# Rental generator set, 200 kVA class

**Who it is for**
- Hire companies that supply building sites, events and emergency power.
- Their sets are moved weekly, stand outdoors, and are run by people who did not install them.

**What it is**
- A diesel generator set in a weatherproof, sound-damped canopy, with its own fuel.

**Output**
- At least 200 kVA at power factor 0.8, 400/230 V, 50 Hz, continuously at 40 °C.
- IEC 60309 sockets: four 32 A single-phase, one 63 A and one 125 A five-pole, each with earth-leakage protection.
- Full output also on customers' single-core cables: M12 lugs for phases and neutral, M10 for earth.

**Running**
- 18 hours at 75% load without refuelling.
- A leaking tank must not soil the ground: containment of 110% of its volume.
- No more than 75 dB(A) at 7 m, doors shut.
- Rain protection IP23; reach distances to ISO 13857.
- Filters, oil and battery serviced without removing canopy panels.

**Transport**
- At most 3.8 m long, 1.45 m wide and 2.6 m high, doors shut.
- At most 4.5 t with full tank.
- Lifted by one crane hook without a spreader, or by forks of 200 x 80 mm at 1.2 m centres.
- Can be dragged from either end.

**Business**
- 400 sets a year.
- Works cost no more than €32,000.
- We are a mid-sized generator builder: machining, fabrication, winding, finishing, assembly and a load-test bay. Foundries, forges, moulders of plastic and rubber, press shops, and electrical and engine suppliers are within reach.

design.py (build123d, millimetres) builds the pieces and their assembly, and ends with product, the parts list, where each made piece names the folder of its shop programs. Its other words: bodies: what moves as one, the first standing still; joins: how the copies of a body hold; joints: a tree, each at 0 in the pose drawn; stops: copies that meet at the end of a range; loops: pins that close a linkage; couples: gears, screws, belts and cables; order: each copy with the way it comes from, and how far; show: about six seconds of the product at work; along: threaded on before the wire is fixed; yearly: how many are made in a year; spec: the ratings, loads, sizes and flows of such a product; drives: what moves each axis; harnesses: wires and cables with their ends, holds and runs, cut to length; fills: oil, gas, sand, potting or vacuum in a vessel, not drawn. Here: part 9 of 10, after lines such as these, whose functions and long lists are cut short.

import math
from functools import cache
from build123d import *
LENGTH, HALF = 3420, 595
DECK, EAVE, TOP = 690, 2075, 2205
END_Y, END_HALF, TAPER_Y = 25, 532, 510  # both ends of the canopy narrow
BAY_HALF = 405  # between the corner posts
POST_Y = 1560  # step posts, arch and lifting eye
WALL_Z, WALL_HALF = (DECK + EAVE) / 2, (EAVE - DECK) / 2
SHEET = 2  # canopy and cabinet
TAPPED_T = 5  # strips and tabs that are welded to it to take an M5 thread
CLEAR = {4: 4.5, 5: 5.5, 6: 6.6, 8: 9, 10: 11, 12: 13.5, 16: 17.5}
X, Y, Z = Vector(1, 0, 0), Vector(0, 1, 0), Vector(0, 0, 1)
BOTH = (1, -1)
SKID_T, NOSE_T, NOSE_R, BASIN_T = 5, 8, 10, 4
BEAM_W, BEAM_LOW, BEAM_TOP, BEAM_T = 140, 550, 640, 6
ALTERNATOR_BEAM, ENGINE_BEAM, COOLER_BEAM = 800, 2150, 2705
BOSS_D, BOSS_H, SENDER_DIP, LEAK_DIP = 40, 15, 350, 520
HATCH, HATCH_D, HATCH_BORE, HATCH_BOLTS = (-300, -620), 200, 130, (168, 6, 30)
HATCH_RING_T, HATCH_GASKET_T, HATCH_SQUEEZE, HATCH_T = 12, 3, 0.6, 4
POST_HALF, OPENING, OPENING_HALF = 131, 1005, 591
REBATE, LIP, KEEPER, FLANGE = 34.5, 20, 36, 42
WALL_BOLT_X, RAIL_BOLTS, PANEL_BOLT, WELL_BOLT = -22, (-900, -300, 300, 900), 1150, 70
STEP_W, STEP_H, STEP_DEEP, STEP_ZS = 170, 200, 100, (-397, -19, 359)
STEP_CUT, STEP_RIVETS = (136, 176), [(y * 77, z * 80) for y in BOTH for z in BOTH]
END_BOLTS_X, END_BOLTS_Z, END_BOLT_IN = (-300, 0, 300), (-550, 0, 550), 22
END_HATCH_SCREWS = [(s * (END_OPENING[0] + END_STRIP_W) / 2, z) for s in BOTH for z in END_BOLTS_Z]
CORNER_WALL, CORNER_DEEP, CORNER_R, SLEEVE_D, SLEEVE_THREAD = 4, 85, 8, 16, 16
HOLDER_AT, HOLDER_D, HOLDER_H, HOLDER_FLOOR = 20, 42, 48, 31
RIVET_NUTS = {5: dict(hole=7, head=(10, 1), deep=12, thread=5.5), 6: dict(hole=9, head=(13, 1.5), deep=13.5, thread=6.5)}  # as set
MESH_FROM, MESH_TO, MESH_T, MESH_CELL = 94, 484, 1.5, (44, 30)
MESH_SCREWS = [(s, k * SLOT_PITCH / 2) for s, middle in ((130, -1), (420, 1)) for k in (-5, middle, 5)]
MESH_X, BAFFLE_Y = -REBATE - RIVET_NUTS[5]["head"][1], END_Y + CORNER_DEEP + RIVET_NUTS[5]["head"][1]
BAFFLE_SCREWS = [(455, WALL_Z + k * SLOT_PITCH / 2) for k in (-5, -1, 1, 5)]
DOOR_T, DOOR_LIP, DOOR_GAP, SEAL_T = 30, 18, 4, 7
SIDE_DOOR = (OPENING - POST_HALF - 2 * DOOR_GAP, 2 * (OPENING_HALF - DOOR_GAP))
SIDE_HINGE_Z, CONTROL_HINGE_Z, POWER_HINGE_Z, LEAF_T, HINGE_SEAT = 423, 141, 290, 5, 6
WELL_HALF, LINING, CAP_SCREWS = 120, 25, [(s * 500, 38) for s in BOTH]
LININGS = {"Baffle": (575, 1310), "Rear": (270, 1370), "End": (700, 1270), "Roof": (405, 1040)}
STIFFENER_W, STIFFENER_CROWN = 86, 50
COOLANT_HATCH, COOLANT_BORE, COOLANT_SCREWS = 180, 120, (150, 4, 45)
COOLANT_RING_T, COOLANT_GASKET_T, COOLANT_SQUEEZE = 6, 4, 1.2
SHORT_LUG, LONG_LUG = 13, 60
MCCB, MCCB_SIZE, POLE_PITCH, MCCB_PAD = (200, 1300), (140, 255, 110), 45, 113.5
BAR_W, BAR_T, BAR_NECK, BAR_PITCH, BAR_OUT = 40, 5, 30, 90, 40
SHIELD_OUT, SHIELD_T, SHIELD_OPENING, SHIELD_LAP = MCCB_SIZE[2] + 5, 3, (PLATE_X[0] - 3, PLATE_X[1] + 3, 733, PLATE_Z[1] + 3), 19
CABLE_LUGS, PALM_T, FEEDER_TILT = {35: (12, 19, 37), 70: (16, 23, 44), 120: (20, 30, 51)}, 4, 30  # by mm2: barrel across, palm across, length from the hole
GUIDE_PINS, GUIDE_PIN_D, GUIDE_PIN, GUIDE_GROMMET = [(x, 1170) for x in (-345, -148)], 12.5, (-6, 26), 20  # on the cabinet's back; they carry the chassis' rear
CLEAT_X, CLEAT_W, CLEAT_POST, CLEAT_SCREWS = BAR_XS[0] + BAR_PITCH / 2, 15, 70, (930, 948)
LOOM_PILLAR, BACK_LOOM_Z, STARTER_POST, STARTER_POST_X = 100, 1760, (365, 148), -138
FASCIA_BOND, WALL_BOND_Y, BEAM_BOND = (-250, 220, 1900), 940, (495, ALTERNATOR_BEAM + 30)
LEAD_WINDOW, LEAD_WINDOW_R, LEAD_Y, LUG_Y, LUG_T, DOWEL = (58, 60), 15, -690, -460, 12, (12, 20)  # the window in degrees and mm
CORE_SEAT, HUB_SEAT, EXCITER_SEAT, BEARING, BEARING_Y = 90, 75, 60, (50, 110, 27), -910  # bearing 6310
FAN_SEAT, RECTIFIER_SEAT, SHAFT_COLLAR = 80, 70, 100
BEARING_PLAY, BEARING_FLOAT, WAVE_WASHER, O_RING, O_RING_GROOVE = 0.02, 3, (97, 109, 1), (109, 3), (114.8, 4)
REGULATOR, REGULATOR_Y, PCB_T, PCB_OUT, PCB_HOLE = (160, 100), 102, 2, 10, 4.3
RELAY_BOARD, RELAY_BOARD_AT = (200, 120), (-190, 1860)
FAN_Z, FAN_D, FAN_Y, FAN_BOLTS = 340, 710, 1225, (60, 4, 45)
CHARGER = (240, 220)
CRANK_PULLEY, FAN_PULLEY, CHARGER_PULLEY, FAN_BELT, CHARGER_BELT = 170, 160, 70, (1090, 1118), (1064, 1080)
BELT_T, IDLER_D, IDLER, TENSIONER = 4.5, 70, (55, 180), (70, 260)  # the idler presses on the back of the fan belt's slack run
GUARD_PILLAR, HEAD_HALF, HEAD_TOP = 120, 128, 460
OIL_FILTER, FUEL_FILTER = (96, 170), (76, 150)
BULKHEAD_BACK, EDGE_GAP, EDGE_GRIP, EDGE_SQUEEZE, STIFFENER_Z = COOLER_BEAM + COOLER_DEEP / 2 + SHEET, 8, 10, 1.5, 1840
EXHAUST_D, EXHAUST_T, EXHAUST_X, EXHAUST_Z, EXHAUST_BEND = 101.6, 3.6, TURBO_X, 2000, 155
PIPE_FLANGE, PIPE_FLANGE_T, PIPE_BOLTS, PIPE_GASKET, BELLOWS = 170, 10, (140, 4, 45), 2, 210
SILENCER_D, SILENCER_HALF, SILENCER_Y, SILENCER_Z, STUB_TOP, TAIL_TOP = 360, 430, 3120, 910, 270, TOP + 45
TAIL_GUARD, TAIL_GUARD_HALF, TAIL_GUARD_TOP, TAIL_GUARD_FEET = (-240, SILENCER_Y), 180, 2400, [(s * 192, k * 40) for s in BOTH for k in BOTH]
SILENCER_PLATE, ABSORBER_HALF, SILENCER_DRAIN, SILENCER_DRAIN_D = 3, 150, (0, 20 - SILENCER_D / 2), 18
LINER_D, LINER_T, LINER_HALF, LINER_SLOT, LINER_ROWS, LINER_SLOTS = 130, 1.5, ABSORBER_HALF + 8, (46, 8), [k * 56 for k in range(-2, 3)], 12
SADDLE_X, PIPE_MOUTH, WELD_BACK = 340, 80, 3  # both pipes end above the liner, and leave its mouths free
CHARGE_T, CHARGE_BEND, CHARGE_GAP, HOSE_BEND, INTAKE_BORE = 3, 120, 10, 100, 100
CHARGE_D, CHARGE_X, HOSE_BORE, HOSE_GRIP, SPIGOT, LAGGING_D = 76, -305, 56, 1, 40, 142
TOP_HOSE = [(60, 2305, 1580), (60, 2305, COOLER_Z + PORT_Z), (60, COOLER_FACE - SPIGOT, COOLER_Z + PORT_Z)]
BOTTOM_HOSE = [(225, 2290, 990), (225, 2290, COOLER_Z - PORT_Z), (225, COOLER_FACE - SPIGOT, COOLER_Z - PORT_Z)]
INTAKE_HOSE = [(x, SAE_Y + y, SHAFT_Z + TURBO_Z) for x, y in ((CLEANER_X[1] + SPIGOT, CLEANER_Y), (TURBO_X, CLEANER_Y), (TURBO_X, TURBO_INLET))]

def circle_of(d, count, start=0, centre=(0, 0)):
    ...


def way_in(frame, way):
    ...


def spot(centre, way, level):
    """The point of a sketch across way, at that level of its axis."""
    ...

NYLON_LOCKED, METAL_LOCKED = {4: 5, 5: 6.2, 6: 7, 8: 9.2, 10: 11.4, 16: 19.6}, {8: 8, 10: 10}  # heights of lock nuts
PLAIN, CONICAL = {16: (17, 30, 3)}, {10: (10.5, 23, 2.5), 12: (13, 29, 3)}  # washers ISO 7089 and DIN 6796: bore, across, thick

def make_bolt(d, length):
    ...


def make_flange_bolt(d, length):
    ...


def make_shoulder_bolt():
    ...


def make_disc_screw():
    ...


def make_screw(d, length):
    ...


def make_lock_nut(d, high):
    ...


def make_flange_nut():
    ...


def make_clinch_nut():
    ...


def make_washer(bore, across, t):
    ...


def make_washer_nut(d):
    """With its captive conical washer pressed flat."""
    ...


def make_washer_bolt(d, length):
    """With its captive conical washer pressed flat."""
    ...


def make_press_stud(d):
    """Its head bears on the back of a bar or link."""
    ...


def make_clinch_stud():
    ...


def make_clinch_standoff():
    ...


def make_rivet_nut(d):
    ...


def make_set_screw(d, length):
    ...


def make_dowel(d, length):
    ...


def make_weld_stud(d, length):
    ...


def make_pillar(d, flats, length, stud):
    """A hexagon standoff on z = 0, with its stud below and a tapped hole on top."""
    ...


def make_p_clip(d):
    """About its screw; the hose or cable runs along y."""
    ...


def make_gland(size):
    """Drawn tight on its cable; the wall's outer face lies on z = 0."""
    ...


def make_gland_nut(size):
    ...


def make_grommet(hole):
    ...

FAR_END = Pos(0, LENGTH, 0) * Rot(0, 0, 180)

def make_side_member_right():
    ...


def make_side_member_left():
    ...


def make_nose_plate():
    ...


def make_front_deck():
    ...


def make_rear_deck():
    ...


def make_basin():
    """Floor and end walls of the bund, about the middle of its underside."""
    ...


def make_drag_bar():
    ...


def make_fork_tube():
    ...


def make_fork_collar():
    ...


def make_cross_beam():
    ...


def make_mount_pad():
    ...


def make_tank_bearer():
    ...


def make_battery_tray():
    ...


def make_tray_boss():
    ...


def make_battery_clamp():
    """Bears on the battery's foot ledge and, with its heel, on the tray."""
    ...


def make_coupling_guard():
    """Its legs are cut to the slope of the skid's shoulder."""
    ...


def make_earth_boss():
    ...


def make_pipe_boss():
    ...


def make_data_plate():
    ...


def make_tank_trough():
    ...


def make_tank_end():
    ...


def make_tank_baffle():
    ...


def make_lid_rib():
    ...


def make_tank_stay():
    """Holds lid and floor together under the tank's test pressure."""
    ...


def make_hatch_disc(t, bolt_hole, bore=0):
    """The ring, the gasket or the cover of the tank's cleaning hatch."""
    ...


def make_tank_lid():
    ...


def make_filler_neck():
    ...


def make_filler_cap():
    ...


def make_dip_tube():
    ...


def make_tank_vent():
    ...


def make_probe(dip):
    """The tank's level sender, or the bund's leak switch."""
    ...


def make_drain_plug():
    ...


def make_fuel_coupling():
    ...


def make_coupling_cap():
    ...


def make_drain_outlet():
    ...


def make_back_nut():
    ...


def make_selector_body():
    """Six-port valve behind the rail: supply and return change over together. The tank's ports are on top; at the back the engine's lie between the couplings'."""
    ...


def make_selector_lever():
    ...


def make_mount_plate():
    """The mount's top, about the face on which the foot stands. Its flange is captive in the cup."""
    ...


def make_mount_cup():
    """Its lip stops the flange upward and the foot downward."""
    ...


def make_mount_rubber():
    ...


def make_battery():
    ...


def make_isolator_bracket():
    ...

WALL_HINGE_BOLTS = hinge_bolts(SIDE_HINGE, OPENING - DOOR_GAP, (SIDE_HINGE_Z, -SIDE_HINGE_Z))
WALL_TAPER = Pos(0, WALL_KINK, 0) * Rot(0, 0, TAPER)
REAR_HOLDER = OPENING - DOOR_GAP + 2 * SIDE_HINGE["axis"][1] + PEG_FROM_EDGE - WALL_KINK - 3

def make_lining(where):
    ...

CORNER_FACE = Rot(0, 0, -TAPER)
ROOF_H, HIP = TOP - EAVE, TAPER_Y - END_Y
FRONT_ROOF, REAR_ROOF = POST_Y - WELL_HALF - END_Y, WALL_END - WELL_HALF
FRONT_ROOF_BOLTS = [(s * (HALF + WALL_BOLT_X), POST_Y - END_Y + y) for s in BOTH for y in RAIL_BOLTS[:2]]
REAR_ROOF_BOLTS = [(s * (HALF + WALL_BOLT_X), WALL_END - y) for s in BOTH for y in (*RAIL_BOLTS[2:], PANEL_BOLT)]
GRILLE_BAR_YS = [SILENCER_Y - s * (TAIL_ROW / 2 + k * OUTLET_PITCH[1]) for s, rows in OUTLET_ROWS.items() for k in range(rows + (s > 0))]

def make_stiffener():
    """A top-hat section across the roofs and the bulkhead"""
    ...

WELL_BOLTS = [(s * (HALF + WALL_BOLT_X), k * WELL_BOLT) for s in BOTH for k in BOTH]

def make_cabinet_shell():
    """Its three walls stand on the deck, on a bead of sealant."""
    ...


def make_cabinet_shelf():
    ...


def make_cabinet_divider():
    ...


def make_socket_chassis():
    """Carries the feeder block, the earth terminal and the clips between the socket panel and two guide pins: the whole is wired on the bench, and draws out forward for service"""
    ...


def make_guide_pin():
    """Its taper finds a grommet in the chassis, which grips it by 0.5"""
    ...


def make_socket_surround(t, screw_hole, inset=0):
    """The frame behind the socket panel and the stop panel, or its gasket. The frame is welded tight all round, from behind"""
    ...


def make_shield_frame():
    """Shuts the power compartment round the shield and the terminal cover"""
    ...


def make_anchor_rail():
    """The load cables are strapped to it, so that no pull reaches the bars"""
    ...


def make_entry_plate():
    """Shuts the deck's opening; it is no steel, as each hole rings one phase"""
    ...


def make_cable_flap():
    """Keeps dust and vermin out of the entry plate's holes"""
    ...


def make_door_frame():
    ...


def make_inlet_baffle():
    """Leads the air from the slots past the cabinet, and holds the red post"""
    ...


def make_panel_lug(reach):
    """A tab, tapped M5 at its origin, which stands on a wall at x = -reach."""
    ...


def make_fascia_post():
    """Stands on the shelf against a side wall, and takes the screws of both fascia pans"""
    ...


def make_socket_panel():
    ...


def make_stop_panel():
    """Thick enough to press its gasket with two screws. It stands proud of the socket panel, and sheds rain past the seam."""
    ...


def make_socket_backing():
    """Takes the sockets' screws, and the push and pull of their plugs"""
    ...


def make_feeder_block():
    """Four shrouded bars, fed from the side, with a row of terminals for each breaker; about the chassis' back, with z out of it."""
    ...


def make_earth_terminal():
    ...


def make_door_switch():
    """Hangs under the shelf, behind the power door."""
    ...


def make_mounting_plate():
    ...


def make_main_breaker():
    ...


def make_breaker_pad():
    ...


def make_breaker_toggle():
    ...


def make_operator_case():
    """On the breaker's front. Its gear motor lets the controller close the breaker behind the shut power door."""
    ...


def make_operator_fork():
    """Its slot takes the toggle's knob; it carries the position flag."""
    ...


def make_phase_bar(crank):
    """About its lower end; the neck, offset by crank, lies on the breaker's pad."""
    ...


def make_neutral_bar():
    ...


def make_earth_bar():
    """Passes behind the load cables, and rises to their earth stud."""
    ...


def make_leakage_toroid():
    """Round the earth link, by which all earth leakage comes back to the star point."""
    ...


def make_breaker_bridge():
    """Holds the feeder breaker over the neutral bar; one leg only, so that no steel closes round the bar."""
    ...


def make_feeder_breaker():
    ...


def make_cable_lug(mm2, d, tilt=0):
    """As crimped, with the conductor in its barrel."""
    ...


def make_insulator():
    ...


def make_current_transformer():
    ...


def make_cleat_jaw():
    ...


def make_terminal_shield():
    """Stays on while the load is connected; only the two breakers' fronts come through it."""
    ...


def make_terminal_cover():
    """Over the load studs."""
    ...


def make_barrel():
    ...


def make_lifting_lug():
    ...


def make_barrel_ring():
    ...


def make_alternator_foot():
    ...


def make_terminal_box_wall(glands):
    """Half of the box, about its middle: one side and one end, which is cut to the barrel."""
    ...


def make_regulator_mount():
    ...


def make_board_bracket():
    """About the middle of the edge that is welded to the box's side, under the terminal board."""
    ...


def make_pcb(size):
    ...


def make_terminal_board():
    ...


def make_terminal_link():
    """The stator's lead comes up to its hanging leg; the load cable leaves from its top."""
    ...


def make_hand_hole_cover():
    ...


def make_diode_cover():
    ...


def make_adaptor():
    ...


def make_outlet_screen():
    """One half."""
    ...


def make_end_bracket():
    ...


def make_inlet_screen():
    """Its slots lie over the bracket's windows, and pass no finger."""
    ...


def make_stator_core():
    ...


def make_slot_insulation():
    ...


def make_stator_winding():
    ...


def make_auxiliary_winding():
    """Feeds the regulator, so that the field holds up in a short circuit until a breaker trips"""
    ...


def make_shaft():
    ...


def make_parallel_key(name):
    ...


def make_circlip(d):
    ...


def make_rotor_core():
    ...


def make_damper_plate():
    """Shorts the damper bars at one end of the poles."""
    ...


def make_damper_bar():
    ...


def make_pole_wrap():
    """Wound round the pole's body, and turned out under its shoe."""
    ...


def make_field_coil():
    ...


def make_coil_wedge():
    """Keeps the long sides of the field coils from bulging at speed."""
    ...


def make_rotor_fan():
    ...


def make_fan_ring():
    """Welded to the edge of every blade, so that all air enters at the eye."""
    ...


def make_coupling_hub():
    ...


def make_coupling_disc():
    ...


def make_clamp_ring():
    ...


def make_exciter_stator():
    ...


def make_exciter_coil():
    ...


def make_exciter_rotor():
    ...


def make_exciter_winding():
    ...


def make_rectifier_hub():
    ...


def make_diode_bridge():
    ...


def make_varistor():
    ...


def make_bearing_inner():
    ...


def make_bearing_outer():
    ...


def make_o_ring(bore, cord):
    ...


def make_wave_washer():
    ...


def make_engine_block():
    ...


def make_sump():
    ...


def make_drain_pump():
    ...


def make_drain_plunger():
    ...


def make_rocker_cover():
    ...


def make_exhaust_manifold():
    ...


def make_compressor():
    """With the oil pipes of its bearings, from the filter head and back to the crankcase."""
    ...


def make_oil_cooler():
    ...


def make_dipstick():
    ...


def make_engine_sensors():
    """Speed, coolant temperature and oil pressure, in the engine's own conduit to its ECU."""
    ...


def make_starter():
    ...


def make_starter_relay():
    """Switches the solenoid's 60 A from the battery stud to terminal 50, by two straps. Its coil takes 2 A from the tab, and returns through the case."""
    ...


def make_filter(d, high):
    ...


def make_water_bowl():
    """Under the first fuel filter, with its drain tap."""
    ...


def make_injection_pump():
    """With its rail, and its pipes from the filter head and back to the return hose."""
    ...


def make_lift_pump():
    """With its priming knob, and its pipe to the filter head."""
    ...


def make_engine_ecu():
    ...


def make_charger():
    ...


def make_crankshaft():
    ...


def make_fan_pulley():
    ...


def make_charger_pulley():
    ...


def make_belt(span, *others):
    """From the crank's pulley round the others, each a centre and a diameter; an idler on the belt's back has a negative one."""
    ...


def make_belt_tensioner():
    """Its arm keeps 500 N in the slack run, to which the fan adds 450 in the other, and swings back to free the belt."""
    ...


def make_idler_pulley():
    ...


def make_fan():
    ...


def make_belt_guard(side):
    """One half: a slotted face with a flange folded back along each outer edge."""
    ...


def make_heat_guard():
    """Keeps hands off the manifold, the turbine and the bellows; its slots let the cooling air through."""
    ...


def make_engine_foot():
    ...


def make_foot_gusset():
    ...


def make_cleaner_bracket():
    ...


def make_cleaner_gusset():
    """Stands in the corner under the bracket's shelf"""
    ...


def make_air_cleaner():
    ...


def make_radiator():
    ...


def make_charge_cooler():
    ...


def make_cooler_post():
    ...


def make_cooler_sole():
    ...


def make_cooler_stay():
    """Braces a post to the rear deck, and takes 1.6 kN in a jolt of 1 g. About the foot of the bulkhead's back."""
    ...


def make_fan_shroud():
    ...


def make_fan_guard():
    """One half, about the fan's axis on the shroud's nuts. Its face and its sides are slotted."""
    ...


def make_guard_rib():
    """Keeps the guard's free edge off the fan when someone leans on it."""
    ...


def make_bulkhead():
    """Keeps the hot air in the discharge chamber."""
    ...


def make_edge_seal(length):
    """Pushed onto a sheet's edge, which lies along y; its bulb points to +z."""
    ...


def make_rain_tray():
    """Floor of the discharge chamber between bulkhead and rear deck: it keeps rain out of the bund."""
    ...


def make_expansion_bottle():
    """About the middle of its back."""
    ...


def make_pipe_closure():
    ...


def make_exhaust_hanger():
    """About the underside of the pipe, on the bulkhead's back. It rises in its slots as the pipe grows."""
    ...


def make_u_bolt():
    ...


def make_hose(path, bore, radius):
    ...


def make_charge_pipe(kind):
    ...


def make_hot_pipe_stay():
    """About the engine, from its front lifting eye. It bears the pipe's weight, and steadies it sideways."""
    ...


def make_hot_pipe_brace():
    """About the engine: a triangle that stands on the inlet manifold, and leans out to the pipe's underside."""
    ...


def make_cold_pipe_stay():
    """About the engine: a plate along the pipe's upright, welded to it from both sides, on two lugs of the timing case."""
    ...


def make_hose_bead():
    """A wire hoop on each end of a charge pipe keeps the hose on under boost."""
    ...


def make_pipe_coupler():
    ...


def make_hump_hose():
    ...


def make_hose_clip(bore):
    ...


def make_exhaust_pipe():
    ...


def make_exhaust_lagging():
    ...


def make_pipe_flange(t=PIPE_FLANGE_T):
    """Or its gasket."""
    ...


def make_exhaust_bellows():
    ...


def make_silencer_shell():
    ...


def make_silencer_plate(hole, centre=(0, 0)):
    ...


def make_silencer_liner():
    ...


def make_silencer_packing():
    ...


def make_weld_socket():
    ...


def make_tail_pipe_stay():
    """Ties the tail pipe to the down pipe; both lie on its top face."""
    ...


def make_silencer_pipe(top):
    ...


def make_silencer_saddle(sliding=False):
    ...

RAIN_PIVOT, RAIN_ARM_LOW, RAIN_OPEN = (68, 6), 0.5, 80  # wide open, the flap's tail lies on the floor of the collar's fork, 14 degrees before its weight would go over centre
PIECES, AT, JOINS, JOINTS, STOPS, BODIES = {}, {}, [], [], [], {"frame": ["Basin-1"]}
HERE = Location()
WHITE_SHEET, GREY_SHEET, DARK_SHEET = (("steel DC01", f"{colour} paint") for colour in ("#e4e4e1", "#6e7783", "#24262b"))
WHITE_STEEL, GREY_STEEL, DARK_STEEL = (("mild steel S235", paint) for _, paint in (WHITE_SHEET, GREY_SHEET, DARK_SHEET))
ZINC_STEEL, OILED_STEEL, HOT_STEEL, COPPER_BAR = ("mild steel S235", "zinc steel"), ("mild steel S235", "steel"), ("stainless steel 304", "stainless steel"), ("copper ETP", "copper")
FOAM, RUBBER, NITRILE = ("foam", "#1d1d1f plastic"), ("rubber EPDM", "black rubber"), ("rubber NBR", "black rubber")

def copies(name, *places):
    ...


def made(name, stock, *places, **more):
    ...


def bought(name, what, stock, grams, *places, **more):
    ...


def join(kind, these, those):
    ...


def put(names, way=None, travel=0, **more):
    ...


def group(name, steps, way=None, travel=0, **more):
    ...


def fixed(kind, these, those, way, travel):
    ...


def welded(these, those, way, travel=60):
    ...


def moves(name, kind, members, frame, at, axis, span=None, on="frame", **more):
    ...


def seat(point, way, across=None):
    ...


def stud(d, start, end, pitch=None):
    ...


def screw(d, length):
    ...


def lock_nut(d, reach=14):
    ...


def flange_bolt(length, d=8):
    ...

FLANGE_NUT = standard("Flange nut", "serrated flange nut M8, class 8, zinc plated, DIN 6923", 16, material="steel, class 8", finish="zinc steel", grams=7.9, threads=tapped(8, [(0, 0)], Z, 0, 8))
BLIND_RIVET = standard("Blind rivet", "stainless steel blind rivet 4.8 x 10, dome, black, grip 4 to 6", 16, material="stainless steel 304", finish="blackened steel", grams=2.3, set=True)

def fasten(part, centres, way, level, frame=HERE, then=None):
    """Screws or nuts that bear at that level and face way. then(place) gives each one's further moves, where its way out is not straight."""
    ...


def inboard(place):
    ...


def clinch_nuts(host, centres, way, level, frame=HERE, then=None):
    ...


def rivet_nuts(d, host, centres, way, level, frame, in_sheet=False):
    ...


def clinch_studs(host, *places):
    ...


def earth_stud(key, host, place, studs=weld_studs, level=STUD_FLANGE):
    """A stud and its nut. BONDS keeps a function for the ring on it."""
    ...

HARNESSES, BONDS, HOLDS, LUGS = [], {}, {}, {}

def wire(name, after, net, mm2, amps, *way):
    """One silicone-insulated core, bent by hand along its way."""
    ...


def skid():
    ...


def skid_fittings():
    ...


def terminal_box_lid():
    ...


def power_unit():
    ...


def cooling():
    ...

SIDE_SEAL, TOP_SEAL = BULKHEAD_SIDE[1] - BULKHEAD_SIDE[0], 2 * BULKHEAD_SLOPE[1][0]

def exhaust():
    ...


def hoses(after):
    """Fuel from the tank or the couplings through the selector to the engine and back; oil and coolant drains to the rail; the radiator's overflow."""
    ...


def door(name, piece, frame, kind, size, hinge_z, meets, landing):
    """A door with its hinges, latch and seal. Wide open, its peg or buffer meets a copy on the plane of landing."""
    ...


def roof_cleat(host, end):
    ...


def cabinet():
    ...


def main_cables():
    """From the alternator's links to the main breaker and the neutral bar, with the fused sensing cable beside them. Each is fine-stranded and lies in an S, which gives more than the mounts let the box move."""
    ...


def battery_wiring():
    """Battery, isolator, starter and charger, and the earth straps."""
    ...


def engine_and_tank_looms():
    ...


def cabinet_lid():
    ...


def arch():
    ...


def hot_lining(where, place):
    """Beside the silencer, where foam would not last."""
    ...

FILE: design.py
def wall(s, hand):
    frame, upright, over = Pos(s * HALF, POST_Y, WALL_Z) * Rot(0, 90 - 90 * s, 0), Pos(s * HALF, POST_Y, WALL_Z) * Rot(0, 0, 90 - 90 * s), Rot(180, 0, 0)
    out, feet = X * s, [(s * (HALF + WALL_BOLT_X), POST_Y + y) for y in (*RAIL_BOLTS, PANEL_BOLT)]
    post, (sill, header), panel = made("Step post", WHITE_SHEET, upright), made("Door rail", WHITE_SHEET, upright, upright * over), made("Rear panel", WHITE_SHEET, frame)
    jamb = made("Jamb", WHITE_SHEET, frame * over)
    steps = put(post) + welded([sill], post, -Z) + welded([header], post, Z) + welded(jamb, [sill, header], -Y) + welded(panel, [sill, header], Y)
    sleeves = made("Hinge sleeve", WHITE_STEEL, *(frame * over * seat(spot(c, X, -REBATE), X) for c in WALL_HINGE_BOLTS))
    steps += welded(sleeves, jamb, out, 50) + clinch_nuts(panel, WALL_HINGE_BOLTS, -X, -SHEET, frame)
    steps += clinch_nuts([header], [(WALL_BOLT_X, k * WELL_BOLT) for k in BOTH], -Z, WALL_HALF - SHEET, upright)
    steps += clinch_nuts([sill], feet[:-1], Z, DECK + SHEET) + clinch_nuts(panel, feet[-1:], Z, DECK + SHEET)
    centres = [(y, z + step) for y, z in STEP_RIVETS for step in STEP_ZS]
    steps += put(bought("Step", "recessed step 170 x 200", ("PA6-GF30", "#34353a plastic"), 520, *(upright * Pos(0, 0, z) for z in STEP_ZS)), out, 110)
    steps += fasten(BLIND_RIVET, centres, X, 3, upright) + earth_stud(f"sill {s}", [sill], Pos(s * (HALF + WALL_BOLT_X), WALL_BOND_Y, DECK + SHEET), clinch_studs, 0)
    corner = Pos(s * END_HALF, END_Y, WALL_Z) * Rot(0, 90 - 90 * s, 0)
    face, taper = corner * CORNER_FACE, frame * WALL_TAPER
    seats = face * seat((RIVET_NUTS[6]["head"][1], HOLDER_AT, 0), X), taper * seat((0, REAR_HOLDER, 0), X)
    holders = bought("Door holder", "door holder cup with stud M6", ("steel and rubber", "black rubber"), 55, *seats, threads=stud(6, 0, -16))
    steps += put(holders[1:], way_in(taper, X), 40) + fasten(lock_nut(6, 20), [(REAR_HOLDER, 0)], -X, -SHEET, taper)
    steps += fixed("glue", hot_lining("Rear", taper * Pos(-SHEET - LINING, REAR_HOLDER + 10 + LININGS["Rear"][0] / 2, 0)), panel, way_in(taper, -X), 30)
    steps = group(f"{hand} wall", steps, out, 260) + fasten(flange_bolt(16), feet, -Z, DECK - SKID_T)
    wire(f"Wall bond {hand}", steps, "PE", 16, 0, BONDS[f"sill {s}"](-out), (s * BEAM_BOND[0], WALL_BOND_Y, DECK + 8), (s * BEAM_BOND[0], BEAM_BOND[1] + 45, BEAM_TOP + 8), BONDS[f"beam {s}"](Y))
    red, fixings = made("Red corner", ("HDPE", "#d23642 plastic"), corner), [(s * x, z) for x, z in BAFFLE_SCREWS]
    moulding = put(red) + rivet_nuts(5, red, MESH_SCREWS, -X, -REBATE, face) + rivet_nuts(5, red, fixings, Y, END_Y + CORNER_DEEP, HERE) + rivet_nuts(6, red, [(HOLDER_AT, 0)], X, 0, face)
    moulding += put(made("Inlet mesh", ("steel DC01", "#33343a paint"), face * Pos(MESH_X, 0, 0)), way_in(face, -X), 140) + fasten(screw(5, 16), MESH_SCREWS, -X, MESH_X - MESH_T, face)
    steps += group(f"{hand} corner", moulding + put(holders[:1], way_in(face, X), 40), out, 240) + fasten(screw(5, 16), fixings, Y, BAFFLE_Y + SHEET)
    doors = []
    for name, turn, holder, place in zip(("front", "rear"), (over, HERE), holders, seats):
        doors += door(f"{hand} {name} door", "Side door", frame * turn * Pos(0, POST_HALF + DOOR_GAP, 0), "Side", SIDE_DOOR, SIDE_HINGE_Z, holder, place * Pos(0, 0, HOLDER_FLOOR))
        doors += fasten(screw(8, 16), WALL_HINGE_BOLTS, X, HINGE_SEAT, frame * turn)
    return steps, doors


def canopy():
    (right, right_doors), (left, left_doors) = wall(1, "right"), wall(-1, "left")
    return right + left + end_and_roofs() + right_doors + left_doors


def through_doorway(at):
    doorway = POST_Y + math.copysign(OPENING / 2, at.Y - POST_Y)
    return [*inboard(at), Vector(0, doorway - at.Y, -160), X * math.copysign(150, at.X)]

def end_and_roofs():
    end = FAR_END * Pos(0, END_Y, WALL_Z)
    panel = made("End panel", WHITE_SHEET, end)
    strips = made("Hatch strip", WHITE_STEEL, *(end * Pos(x, SHEET, 0) for x, z in END_HATCH_SCREWS if z == 0))
    steps = group("end panel", put(panel) + welded(strips, panel, -Y) + roof_cleat(panel, FAR_END), Y, 80)
    for s in BOTH:
        centres = [(END_BOLT_IN, z) for z in END_BOLTS_Z]
        steps += fasten(flange_bolt(16), centres, X * s, s * (BAY_HALF + SHEET), end) + fasten(FLANGE_NUT, centres, X * -s, s * (BAY_HALF - SHEET), end)
    centres = [(x, END_BOLT_IN) for x in END_BOLTS_X]
    steps += fasten(flange_bolt(20), centres, -Z, -WALL_HALF - SKID_T, end) + fasten(FLANGE_NUT, centres, Z, SHEET - WALL_HALF, end, lambda at: [Y * -55, Z * 1500])
    well = Pos(0, POST_Y, EAVE)
    steps += put(made("Roof well", WHITE_SHEET, well), Z, 200) + fasten(flange_bolt(16), WELL_BOLTS, Z, SHEET, well)
    steps += fixed("glue", made("Eye seal", RUBBER, well * Pos(0, 0, SHEET)), ["Roof well-1"], Z, 140)
    for name, turn, length, bays, bolts in (("Front roof", HERE, FRONT_ROOF, 3, FRONT_ROOF_BOLTS), ("Rear roof", FAR_END, REAR_ROOF, 2, REAR_ROOF_BOLTS)):
        place = turn * Pos(0, END_Y, EAVE)
        skin = made(name, WHITE_SHEET, place)
        inner = put(skin) + welded(made("Roof cap", WHITE_SHEET, place), skin, way_in(place, -Y), 500)
        if name == "Rear roof":
            inner += welded(made("Coolant ring", WHITE_STEEL, Pos(0, COOLER_BEAM, TOP)), skin, Z)
            inner += clinch_nuts(skin, TAIL_GUARD_FEET, -Z, -SHEET, Pos(*TAIL_GUARD, TOP))
            for y in sorted(GRILLE_BAR_YS, reverse=True):
                inner += welded(made("Grille bar", WHITE_STEEL, Pos(0, y, TOP - SHEET)), skin, -Z, 140)
        ceiling = lambda bay: place * Pos(0, length - 10 - LININGS["Roof"][0] / 2 - bay * (LININGS["Roof"][0] + STIFFENER_W), ROOF_H - SHEET)
        inner += welded(copies("Stiffener", *(ceiling(k + 0.5) * Rot(0, 180, 0) for k in range(bays - 1))), skin, -Z, 140) + clinch_nuts(skin, bolts, Z, SHEET, place, inboard)
        inner += fixed("glue", made("Roof lining", FOAM, *(ceiling(k) * Rot(0, 90, 0) for k in range(bays))), skin, -Z, 140)
        for side in (0, 180) * (name == "Rear roof"):
            eaves = Pos(0, BULKHEAD_BACK - SHEET / 2, EAVE) * Rot(0, 0, side)
            inner += fixed("glue", made("Eave filler", FOAM, eaves), skin, way_in(eaves, -X), 80)
        steps += group(name.lower(), inner, Z, 220) + fasten(flange_bolt(16), bolts, -Z, -SHEET, place, through_doorway) + fasten(screw(8, 16), CAP_SCREWS, -Y, 0, place)
    ring = Pos(0, COOLER_BEAM, TOP + COOLANT_RING_T)
    hatch = ring * Pos(0, 0, COOLANT_GASKET_T - COOLANT_SQUEEZE)
    steps += fixed("glue", made("Coolant gasket", FOAM, ring), ["Coolant ring-1"], Z, 60)
    steps += put(made("Coolant hatch", WHITE_SHEET, hatch), Z, 60) + fasten(screw(5, 10), circle_of(*COOLANT_SCREWS), Z, SHEET, hatch)
    cover = made("End hatch", WHITE_SHEET, end)
    steps += group("end hatch", put(cover) + fixed("glue", hot_lining("End", end * Rot(0, 0, 90)), cover, -Y, 50), Y, 80) + fasten(screw(8, 16), END_HATCH_SCREWS, -Y, -SHEET, end)
    place, what = Pos(-EXHAUST_X, SILENCER_Y, TAIL_TOP), "exhaust rain cap 102 with clamp band"
    collar, flap = bought("Rain collar", what, HOT_STEEL, 320, place), bought("Rain flap", what, HOT_STEEL, 150, place)
    join("clamp", collar, ["Tail pipe-1"])
    moves("rain flap", "hinge", flap, place, (0, *RAIN_PIVOT), -X, (0, RAIN_OPEN), holds_by="load")
    STOPS.append({"joint": "rain flap", "at": RAIN_OPEN, "between": flap + collar})
    steps += put(collar + flap, Z, 50)
    place = Pos(*TAIL_GUARD, TOP)
    halves = made("Tail guard", HOT_STEEL, place, place * Rot(0, 0, 180))
    steps += group("tail guard", put(halves[:1]) + welded(halves[1:], halves[:1], Z, 200), Z, 200)
    return steps + fasten(screw(8, 16), TAIL_GUARD_FEET, Z, SHEET, place)


ORDER = [*skid(), *skid_fittings(), *power_unit(), *cooling(), *hoses(exhaust()), *cabinet(), *main_cables(), *battery_wiring(), *engine_and_tank_looms(),
         *cabinet_lid(), *terminal_box_lid(), *arch(), *canopy()]

if __name__ == "__main__":
    assembly = Compound(children=[
        AT["Basin"][0] * make_basin(),  # Basin-1
        *[place * make_fork_tube() for place in AT["Fork tube"]],  # Fork tube
        AT["Side member right"][0] * make_side_member_right(),  # Side member right-1
        AT["Side member left"][0] * make_side_member_left(),  # Side member left-1
        *[place * make_drag_bar() for place in AT["Drag bar"]],  # Drag bar
        *[place * make_tank_bearer() for place in AT["Tank bearer"]],  # Tank bearer
        *[place * make_fork_collar() for place in AT["Fork collar"]],  # Fork collar
        *[place * make_nose_plate() for place in AT["Nose plate"]],  # Nose plate
        AT["Front deck"][0] * make_front_deck(),  # Front deck-1
        AT["Rear deck"][0] * make_rear_deck(),  # Rear deck-1
        AT["Coupling guard"][0] * make_coupling_guard(),  # Coupling guard-1
        *[place * make_earth_boss() for place in AT["Earth boss"]],  # Earth boss
        AT["Tank trough"][0] * make_tank_trough(),  # Tank trough-1
        *[place * make_tank_end() for place in AT["Tank end"]],  # Tank end
        AT["Tank lid"][0] * make_tank_lid(),  # Tank lid-1
        AT["Filler neck"][0] * make_filler_neck(),  # Filler neck-1
        *[place * make_pipe_boss() for place in AT["Pipe boss"]],  # Pipe boss
        *[place * make_tank_baffle() for place in AT["Tank baffle"]],  # Tank baffle
        *[place * make_lid_rib() for place in AT["Lid rib"]],  # Lid rib
        *[place * make_tank_stay() for place in AT["Tank stay"]],  # Tank stay
        AT["Hatch ring"][0] * make_hatch_disc(HATCH_RING_T, 6, HATCH_BORE),  # Hatch ring-1
        *[place * make_weld_stud(6, 16) for place in AT["Weld stud"]],  # Weld stud
        *[place * make_cross_beam() for place in AT["Cross beam"]],  # Cross beam
        AT["Isolator bracket"][0] * make_isolator_bracket(),  # Isolator bracket-1
        *[place * make_mount_pad() for place in AT["Mount pad"]],  # Mount pad
        *[place * make_lock_nut(6, NYLON_LOCKED[6]) for place in AT["Lock nut M6"]],  # Lock nut M6
        AT["Battery tray"][0] * make_battery_tray(),  # Battery tray-1
        *[place * make_tray_boss() for place in AT["Tray boss"]],  # Tray boss
        *[place * make_dip_tube() for place in AT["Dip tube"]],  # Dip tube
        AT["Tank vent"][0] * make_tank_vent(),  # Tank vent-1
        AT["Level sender"][0] * make_probe(SENDER_DIP),  # Level sender-1
        AT["Leak switch"][0] * make_probe(LEAK_DIP),  # Leak switch-1
        AT["Filler cap"][0] * make_filler_cap(),  # Filler cap-1
        *[place * make_drain_plug() for place in AT["Drain plug"]],  # Drain plug
        AT["Hatch gasket"][0] * make_hatch_disc(HATCH_GASKET_T, CLEAR[6], HATCH_BORE),  # Hatch gasket-1
        AT["Hatch cover"][0] * make_hatch_disc(HATCH_T, CLEAR[6]),  # Hatch cover-1
        *[place * make_fuel_coupling() for place in AT["Fuel coupling"]],  # Fuel coupling
        *[place * make_drain_outlet() for place in AT["Drain outlet"]],  # Drain outlet
        *[place * make_back_nut() for place in AT["Back nut"]],  # Back nut
        *[place * make_coupling_cap() for place in AT["Coupling cap"]],  # Coupling cap
        AT["Selector body"][0] * make_selector_body(),  # Selector body-1
        AT["Selector lever"][0] * make_selector_lever(),  # Selector lever-1
        AT["Data plate"][0] * make_data_plate(),  # Data plate-1
        AT["Bolt M10x12"][0] * make_bolt(10, 12),  # Bolt M10x12-1
        *[place * make_cable_lug(70, 10) for place in AT["Cable lug 70 M10"]],  # Cable lug 70 M10
        *[place * make_bolt(10, 16) for place in AT["Bolt M10x16"]],  # Bolt M10x16
        AT["Cable flap"][0] * make_cable_flap(),  # Cable flap-1
        AT["Entry plate"][0] * make_entry_plate(),  # Entry plate-1
        *[place * make_p_clip(16) for place in AT["P-clip 16"]],  # P-clip 16
        *[place * make_p_clip(8) for place in AT["P-clip 8"]],  # P-clip 8
        *[place * make_mount_plate() for place in AT["Mount plate"]],  # Mount plate
        *[place * make_mount_cup() for place in AT["Mount cup"]],  # Mount cup
        *[place * make_mount_rubber() for place in AT["Mount rubber"]],  # Mount rubber
        AT["Battery"][0] * make_battery(),  # Battery-1
        *[place * make_battery_clamp() for place in AT["Battery clamp"]],  # Battery clamp
        *[place * make_flange_bolt(8, 16) for place in AT["Flange bolt M8x16"]],  # Flange bolt M8x16
        AT["Fan pulley"][0] * make_fan_pulley(),  # Fan pulley-1
        AT["Charger pulley"][0] * make_charger_pulley(),  # Charger pulley-1
        AT["Engine block"][0] * make_engine_block(),  # Engine block-1
        AT["Crankshaft"][0] * make_crankshaft(),  # Crankshaft-1
        AT["Sump"][0] * make_sump(),  # Sump-1
        AT["Drain pump"][0] * make_drain_pump(),  # Drain pump-1
        AT["Drain plunger"][0] * make_drain_plunger(),  # Drain plunger-1
        AT["Rocker cover"][0] * make_rocker_cover(),  # Rocker cover-1
        AT["Exhaust manifold"][0] * make_exhaust_manifold(),  # Exhaust manifold-1
        AT["Compressor"][0] * make_compressor(),  # Compressor-1
        AT["Starter"][0] * make_starter(),  # Starter-1
        AT["Starter relay"][0] * make_starter_relay(),  # Starter relay-1
        AT["Engine ECU"][0] * make_engine_ecu(),  # Engine ECU-1
        AT["Charger"][0] * make_charger(),  # Charger-1
        AT["Injection pump"][0] * make_injection_pump(),  # Injection pump-1
        AT["Lift pump"][0] * make_lift_pump(),  # Lift pump-1
        AT["Oil filter"][0] * make_filter(*OIL_FILTER),  # Oil filter-1
        *[place * make_filter(*FUEL_FILTER) for place in AT["Fuel filter"]],  # Fuel filter
        AT["Water bowl"][0] * make_water_bowl(),  # Water bowl-1
        AT["Oil cooler"][0] * make_oil_cooler(),  # Oil cooler-1
        AT["Dipstick"][0] * make_dipstick(),  # Dipstick-1
        AT["Engine sensors"][0] * make_engine_sensors(),  # Engine sensors-1
        AT["Fan belt"][0] * make_belt(FAN_BELT, (IDLER, -IDLER_D), ((0, FAN_Z), FAN_PULLEY)),  # Fan belt-1
        AT["Charger belt"][0] * make_belt(CHARGER_BELT, (CHARGER, CHARGER_PULLEY)),  # Charger belt-1
        AT["Belt tensioner"][0] * make_belt_tensioner(),  # Belt tensioner-1
        AT["Idler pulley"][0] * make_idler_pulley(),  # Idler pulley-1
        *[place * make_engine_foot() for place in AT["Engine foot"]],  # Engine foot
        *[place * make_foot_gusset() for place in AT["Foot gusset"]],  # Foot gusset
        *[place * make_bolt(12, 30) for place in AT["Bolt M12x30"]],  # Bolt M12x30
        *[place * make_pillar(8, 13, GUARD_PILLAR, 12) for place in AT["Guard pillar"]],  # Guard pillar
        AT["Belt guard right"][0] * make_belt_guard(1),  # Belt guard right-1
        AT["Belt guard left"][0] * make_belt_guard(-1),  # Belt guard left-1
        AT["Fan"][0] * make_fan(),  # Fan-1
        *[place * make_flange_bolt(8, 20) for place in AT["Flange bolt M8x20"]],  # Flange bolt M8x20
        AT["Cleaner bracket"][0] * make_cleaner_bracket(),  # Cleaner bracket-1
        *[place * make_cleaner_gusset() for place in AT["Cleaner gusset"]],  # Cleaner gusset
        AT["Air cleaner"][0] * make_air_cleaner(),  # Air cleaner-1
        AT["Barrel"][0] * make_barrel(),  # Barrel-1
        *[place * make_barrel_ring() for place in AT["Barrel ring"]],  # Barrel ring
        AT["Alternator foot"][0] * make_alternator_foot(),  # Alternator foot-1
        *[place * make_lifting_lug() for place in AT["Lifting lug"]],  # Lifting lug
        AT["Terminal box wall"][0] * make_terminal_box_wall(False),  # Terminal box wall-1
        *[place * make_board_bracket() for place in AT["Board bracket"]],  # Board bracket
        *[place * make_rivet_nut(5) for place in AT["Sheet rivet nut M5"]],  # Sheet rivet nut M5
        AT["Gland wall"][0] * make_terminal_box_wall(True),  # Gland wall-1
        AT["Stator core"][0] * make_stator_core(),  # Stator core-1
        AT["Slot insulation"][0] * make_slot_insulation(),  # Slot insulation-1
        AT["Auxiliary winding"][0] * make_auxiliary_winding(),  # Auxiliary winding-1
        AT["Stator winding"][0] * make_stator_winding(),  # Stator winding-1
        *[place * make_dowel(*DOWEL) for place in AT["Stator dowel"]],  # Stator dowel
        AT["Terminal board"][0] * make_terminal_board(),  # Terminal board-1
        *[place * make_terminal_link() for place in AT["Terminal link"]],  # Terminal link
        *[place * make_flange_bolt(8, 30) for place in AT["Flange bolt M8x30"]],  # Flange bolt M8x30
        *[place * make_lock_nut(8, NYLON_LOCKED[8]) for place in AT["Lock nut M8"]],  # Lock nut M8
        *[place * make_cable_lug(120, 12) for place in AT["Cable lug 120 M12"]],  # Cable lug 120 M12
        *[place * make_washer_nut(12) for place in AT["Washer nut M12"]],  # Washer nut M12
        *[place * make_regulator_mount() for place in AT["Regulator mount"]],  # Regulator mount
        AT["Voltage regulator"][0] * make_pcb(REGULATOR),  # Voltage regulator-1
        *[place * make_screw(4, 8) for place in AT["Screw M4x8"]],  # Screw M4x8
        *[place * make_flange_bolt(6, 20) for place in AT["Flange bolt M6x20"]],  # Flange bolt M6x20
        AT["Shaft"][0] * make_shaft(),  # Shaft-1
        AT["Rotor core"][0] * make_rotor_core(),  # Rotor core-1
        *[place * make_pole_wrap() for place in AT["Pole wrap"]],  # Pole wrap
        AT["Exciter rotor"][0] * make_exciter_rotor(),  # Exciter rotor-1
        *[place * make_damper_bar() for place in AT["Damper bar"]],  # Damper bar
        AT["Core key"][0] * make_parallel_key("Core"),  # Core key-1
        *[place * make_damper_plate() for place in AT["Damper plate"]],  # Damper plate
        *[place * make_field_coil() for place in AT["Field coil"]],  # Field coil
        *[place * make_coil_wedge() for place in AT["Coil wedge"]],  # Coil wedge
        AT["Rectifier hub"][0] * make_rectifier_hub(),  # Rectifier hub-1
        AT["Diode bridge"][0] * make_diode_bridge(),  # Diode bridge-1
        *[place * make_screw(6, 16) for place in AT["Screw M6x16"]],  # Screw M6x16
        *[place * make_screw(5, 16) for place in AT["Screw M5x16"]],  # Screw M5x16
        AT["Varistor"][0] * make_varistor(),  # Varistor-1
        *[place * make_screw(5, 12) for place in AT["Screw M5x12"]],  # Screw M5x12
        *[place * make_set_screw(6, 8) for place in AT["Set screw"]],  # Set screw
        AT["Exciter key"][0] * make_parallel_key("Exciter"),  # Exciter key-1
        AT["Exciter winding"][0] * make_exciter_winding(),  # Exciter winding-1
        AT["Rotor fan"][0] * make_rotor_fan(),  # Rotor fan-1
        AT["Fan ring"][0] * make_fan_ring(),  # Fan ring-1
        AT["Fan key"][0] * make_parallel_key("Fan"),  # Fan key-1
        AT["Circlip 80"][0] * make_circlip(FAN_SEAT),  # Circlip 80-1
        AT["Coupling hub"][0] * make_coupling_hub(),  # Coupling hub-1
        AT["Hub key"][0] * make_parallel_key("Hub"),  # Hub key-1
        *[place * make_coupling_disc() for place in AT["Coupling disc"]],  # Coupling disc
        AT["Clamp ring"][0] * make_clamp_ring(),  # Clamp ring-1
        *[place * make_bolt(12, 30) for place in AT["Hub bolt"]],  # Hub bolt
        AT["Bearing inner"][0] * make_bearing_inner(),  # Bearing inner-1
        AT["Bearing outer"][0] * make_bearing_outer(),  # Bearing outer-1
        AT["Circlip 50"][0] * make_circlip(BEARING[0]),  # Circlip 50-1
        AT["Adaptor"][0] * make_adaptor(),  # Adaptor-1
        *[place * make_outlet_screen() for place in AT["Outlet screen"]],  # Outlet screen
        *[place * make_screw(5, 10) for place in AT["Screw M5x10"]],  # Screw M5x10
        *[place * make_bolt(10, 30) for place in AT["Bolt M10x30"]],  # Bolt M10x30
        AT["End bracket"][0] * make_end_bracket(),  # End bracket-1
        AT["Exciter stator"][0] * make_exciter_stator(),  # Exciter stator-1
        *[place * make_exciter_coil() for place in AT["Exciter coil"]],  # Exciter coil
        AT["Wave washer"][0] * make_wave_washer(),  # Wave washer-1
        AT["O-ring"][0] * make_o_ring(*O_RING),  # O-ring-1
        AT["Inlet screen"][0] * make_inlet_screen(),  # Inlet screen-1
        *[place * make_disc_screw() for place in AT["Disc screw"]],  # Disc screw
        *[place * make_hand_hole_cover() for place in AT["Hand hole cover"]],  # Hand hole cover
        AT["Diode cover"][0] * make_diode_cover(),  # Diode cover-1
        *[place * make_washer(*PLAIN[16]) for place in AT["Washer M16"]],  # Washer M16
        *[place * make_lock_nut(16, NYLON_LOCKED[16]) for place in AT["Lock nut M16"]],  # Lock nut M16
        AT["Cooler sole"][0] * make_cooler_sole(),  # Cooler sole-1
        *[place * make_cooler_stay() for place in AT["Cooler stay"]],  # Cooler stay
        *[place * make_cooler_post() for place in AT["Cooler post"]],  # Cooler post
        AT["Radiator"][0] * make_radiator(),  # Radiator-1
        AT["Charge cooler"][0] * make_charge_cooler(),  # Charge cooler-1
        AT["Fan shroud"][0] * make_fan_shroud(),  # Fan shroud-1
        *[place * make_flange_bolt(6, 10) for place in AT["Flange bolt M6x10"]],  # Flange bolt M6x10
        AT["Bulkhead"][0] * make_bulkhead(),  # Bulkhead-1
        *[place * make_stiffener() for place in AT["Stiffener"]],  # Stiffener
        *[place * make_clinch_nut() for place in AT["Clinch nut"]],  # Clinch nut
        AT["Expansion bottle"][0] * make_expansion_bottle(),  # Expansion bottle-1
        AT["Rain tray"][0] * make_rain_tray(),  # Rain tray-1
        *[place * make_lock_nut(5, NYLON_LOCKED[5]) for place in AT["Lock nut M5"]],  # Lock nut M5
        *[place * make_bolt(16, 30) for place in AT["Bolt M16x30"]],  # Bolt M16x30
        *[place * make_fan_guard() for place in AT["Fan guard"]],  # Fan guard
        *[place * make_guard_rib() for place in AT["Guard rib"]],  # Guard rib
        AT["Top hose"][0] * make_hose(TOP_HOSE, HOSE_BORE, HOSE_BEND),  # Top hose-1
        *[place * make_hose_clip(56) for place in AT["Hose clip 56"]],  # Hose clip 56
        AT["Bottom hose"][0] * make_hose(BOTTOM_HOSE, HOSE_BORE, HOSE_BEND),  # Bottom hose-1
        AT["Intake hose"][0] * make_hose(INTAKE_HOSE, INTAKE_BORE, HOSE_BEND),  # Intake hose-1
        *[place * make_hose_clip(100) for place in AT["Hose clip 100"]],  # Hose clip 100
        AT["Hot charge pipe"][0] * make_charge_pipe("Hot"),  # Hot charge pipe-1
        AT["Hot pipe stay"][0] * make_hot_pipe_stay(),  # Hot pipe stay-1
        AT["Hot pipe brace"][0] * make_hot_pipe_brace(),  # Hot pipe brace-1
        *[place * make_hose_bead() for place in AT["Hose bead"]],  # Hose bead
        *[place * make_pipe_coupler() for place in AT["Coupling hose"]],  # Coupling hose
        *[place * make_hump_hose() for place in AT["Hump hose"]],  # Hump hose
        *[place * make_hose_clip(76) for place in AT["Hose clip 76"]],  # Hose clip 76
        AT["Cold charge pipe"][0] * make_charge_pipe("Cold"),  # Cold charge pipe-1
        AT["Cold pipe stay"][0] * make_cold_pipe_stay(),  # Cold pipe stay-1
        AT["Silencer shell"][0] * make_silencer_shell(),  # Silencer shell-1
        AT["Silencer liner"][0] * make_silencer_liner(),  # Silencer liner-1
        *[place * make_silencer_plate(LINER_D + 0.4) for place in AT["Silencer baffle"]],  # Silencer baffle
        AT["Silencer packing"][0] * make_silencer_packing(),  # Silencer packing-1
        *[place * make_silencer_plate(SILENCER_DRAIN_D, SILENCER_DRAIN) for place in AT["Silencer end"]],  # Silencer end
        *[place * make_weld_socket() for place in AT["Weld socket"]],  # Weld socket
        AT["Silencer inlet"][0] * make_silencer_pipe(STUB_TOP - WELD_BACK),  # Silencer inlet-1
        AT["Tail pipe"][0] * make_silencer_pipe(TAIL_TOP - SILENCER_Z),  # Tail pipe-1
        *[place * make_pipe_flange() for place in AT["Pipe flange"]],  # Pipe flange
        AT["Silencer saddle"][0] * make_silencer_saddle(),  # Silencer saddle-1
        AT["Sliding saddle"][0] * make_silencer_saddle(True),  # Sliding saddle-1
        *[place * make_flange_nut() for place in AT["Flange nut"]],  # Flange nut
        *[place * make_shoulder_bolt() for place in AT["Shoulder bolt"]],  # Shoulder bolt
        *[place * make_pipe_flange(PIPE_GASKET) for place in AT["Flange gasket"]],  # Flange gasket
        AT["Exhaust bellows"][0] * make_exhaust_bellows(),  # Exhaust bellows-1
        AT["Exhaust pipe"][0] * make_exhaust_pipe(),  # Exhaust pipe-1
        *[place * make_bolt(10, 35) for place in AT["Bolt M10x35"]],  # Bolt M10x35
        *[place * make_lock_nut(10, METAL_LOCKED[10]) for place in AT["Metal lock nut M10"]],  # Metal lock nut M10
        AT["Pipe closure"][0] * make_pipe_closure(),  # Pipe closure-1
        *[place * make_edge_seal(SIDE_SEAL) for place in AT["Side seal"]],  # Side seal
        AT["Top seal"][0] * make_edge_seal(TOP_SEAL),  # Top seal-1
        AT["Exhaust hanger"][0] * make_exhaust_hanger(),  # Exhaust hanger-1
        *[place * make_u_bolt() for place in AT["U-bolt"]],  # U-bolt
        *[place * make_lock_nut(8, METAL_LOCKED[8]) for place in AT["Metal lock nut M8"]],  # Metal lock nut M8
        AT["Tail pipe stay"][0] * make_tail_pipe_stay(),  # Tail pipe stay-1
        AT["Exhaust lagging"][0] * make_exhaust_lagging(),  # Exhaust lagging-1
        *[place * make_hose_clip(132) for place in AT["Hose clip 132"]],  # Hose clip 132
        AT["Heat guard"][0] * make_heat_guard(),  # Heat guard-1
        AT["Cabinet shell"][0] * make_cabinet_shell(),  # Cabinet shell-1
        *[place * make_clinch_stud() for place in AT["Clinch stud"]],  # Clinch stud
        *[place * make_clinch_standoff() for place in AT["Clinch standoff"]],  # Clinch standoff
        AT["Cabinet divider"][0] * make_cabinet_divider(),  # Cabinet divider-1
        AT["Cabinet shelf"][0] * make_cabinet_shelf(),  # Cabinet shelf-1
        AT["Anchor rail"][0] * make_anchor_rail(),  # Anchor rail-1
        AT["Shield frame"][0] * make_shield_frame(),  # Shield frame-1
        *[place * make_panel_lug(SHORT_LUG) for place in AT["Short lug"]],  # Short lug
        *[place * make_panel_lug(LONG_LUG) for place in AT["Long lug"]],  # Long lug
        *[place * make_fascia_post() for place in AT["Fascia post"]],  # Fascia post
        AT["Door frame"][0] * make_door_frame(),  # Door frame-1
        *[place * make_inlet_baffle() for place in AT["Inlet baffle"]],  # Inlet baffle
        *[place * make_lining("Baffle") for place in AT["Baffle lining"]],  # Baffle lining
        *[place * make_p_clip(13) for place in AT["P-clip 13"]],  # P-clip 13
        *[place * make_p_clip(12) for place in AT["P-clip 12"]],  # P-clip 12
        *[place * make_p_clip(14) for place in AT["P-clip 14"]],  # P-clip 14
        *[place * make_pillar(6, 10, LOOM_PILLAR, 10) for place in AT["Loom pillar"]],  # Loom pillar
        *[place * make_gland(32) for place in AT["Gland M32"]],  # Gland M32
        *[place * make_gland_nut(32) for place in AT["Gland nut M32"]],  # Gland nut M32
        *[place * make_gland(20) for place in AT["Gland M20"]],  # Gland M20
        *[place * make_gland_nut(20) for place in AT["Gland nut M20"]],  # Gland nut M20
        AT["Gland M25"][0] * make_gland(25),  # Gland M25-1
        AT["Gland nut M25"][0] * make_gland_nut(25),  # Gland nut M25-1
        AT["Grommet 80"][0] * make_grommet(80),  # Grommet 80-1
        *[place * make_grommet(40) for place in AT["Grommet 40"]],  # Grommet 40
        AT["Feeder block"][0] * make_feeder_block(),  # Feeder block-1
        AT["Earth terminal"][0] * make_earth_terminal(),  # Earth terminal-1
        AT["Door switch"][0] * make_door_switch(),  # Door switch-1
        *[place * make_screw(4, 12) for place in AT["Screw M4x12"]],  # Screw M4x12
        *[place * make_lock_nut(4, NYLON_LOCKED[4]) for place in AT["Lock nut M4"]],  # Lock nut M4
        AT["Relay board"][0] * make_pcb(RELAY_BOARD),  # Relay board-1
        AT["Main breaker"][0] * make_main_breaker(),  # Main breaker-1
        AT["Breaker toggle"][0] * make_breaker_toggle(),  # Breaker toggle-1
        *[place * make_breaker_pad() for place in AT["Breaker pad"]],  # Breaker pad
        AT["Mounting plate"][0] * make_mounting_plate(),  # Mounting plate-1
        AT["Breaker bridge"][0] * make_breaker_bridge(),  # Breaker bridge-1
        *[place * make_earth_boss() for place in AT["Bar boss"]],  # Bar boss
        *[place * make_screw(5, 20) for place in AT["Screw M5x20"]],  # Screw M5x20
        *[place * make_insulator() for place in AT["Insulator"]],  # Insulator
        AT["Neutral bar"][0] * make_neutral_bar(),  # Neutral bar-1
        AT["Earth bar"][0] * make_earth_bar(),  # Earth bar-1
        *[place * make_press_stud(12) for place in AT["Press stud M12"]],  # Press stud M12
        *[place * make_press_stud(10) for place in AT["Press stud M10"]],  # Press stud M10
        *[place * make_washer_nut(10) for place in AT["Washer nut M10"]],  # Washer nut M10
        *[place * make_current_transformer() for place in AT["Current transformer"]],  # Current transformer
        *[place * make_phase_bar(BAR_PITCH - POLE_PITCH) for place in AT["Outer bar"]],  # Outer bar
        AT["Middle bar"][0] * make_phase_bar(0),  # Middle bar-1
        *[place * make_washer_bolt(10, 20) for place in AT["Washer bolt M10x20"]],  # Washer bolt M10x20
        *[place * make_bolt(10, 20) for place in AT["Bolt M10x20"]],  # Bolt M10x20
        *[place * make_cable_lug(120, 10) for place in AT["Cable lug 120 M10"]],  # Cable lug 120 M10
        *[place * make_cable_lug(70, 8, FEEDER_TILT) for place in AT["Cable lug 70 M8 angled"]],  # Cable lug 70 M8 angled
        AT["Cable lug 35 M10"][0] * make_cable_lug(35, 10),  # Cable lug 35 M10-1
        *[place * make_pillar(5, 8, CLEAT_POST, 8) for place in AT["Cleat post"]],  # Cleat post
        *[place * make_cleat_jaw() for place in AT["Cleat jaw"]],  # Cleat jaw
        AT["Leakage toroid"][0] * make_leakage_toroid(),  # Leakage toroid-1
        AT["Feeder breaker"][0] * make_feeder_breaker(),  # Feeder breaker-1
        *[place * make_screw(5, 35) for place in AT["Screw M5x35"]],  # Screw M5x35

        *[place * make_pillar(5, 8, SHIELD_OUT, 8) for place in AT["Shield standoff"]],  # Shield standoff
        AT["Terminal shield"][0] * make_terminal_shield(),  # Terminal shield-1
        AT["Terminal cover"][0] * make_terminal_cover(),  # Terminal cover-1
        AT["Operator case"][0] * make_operator_case(),  # Operator case-1
        AT["Operator fork"][0] * make_operator_fork(),  # Operator fork-1
        AT["Socket panel"][0] * make_socket_panel(),  # Socket panel-1
        AT["Stop panel"][0] * make_stop_panel(),  # Stop panel-1
        AT["Socket backing"][0] * make_socket_backing(),  # Socket backing-1
        AT["Socket chassis"][0] * make_socket_chassis(),  # Socket chassis-1
        *[place * make_grommet(GUIDE_GROMMET) for place in AT["Grommet 20"]],  # Grommet 20
        *[place * make_guide_pin() for place in AT["Guide pin"]],  # Guide pin
        AT["Socket frame"][0] * make_socket_surround(TAPPED_T, 5),  # Socket frame-1
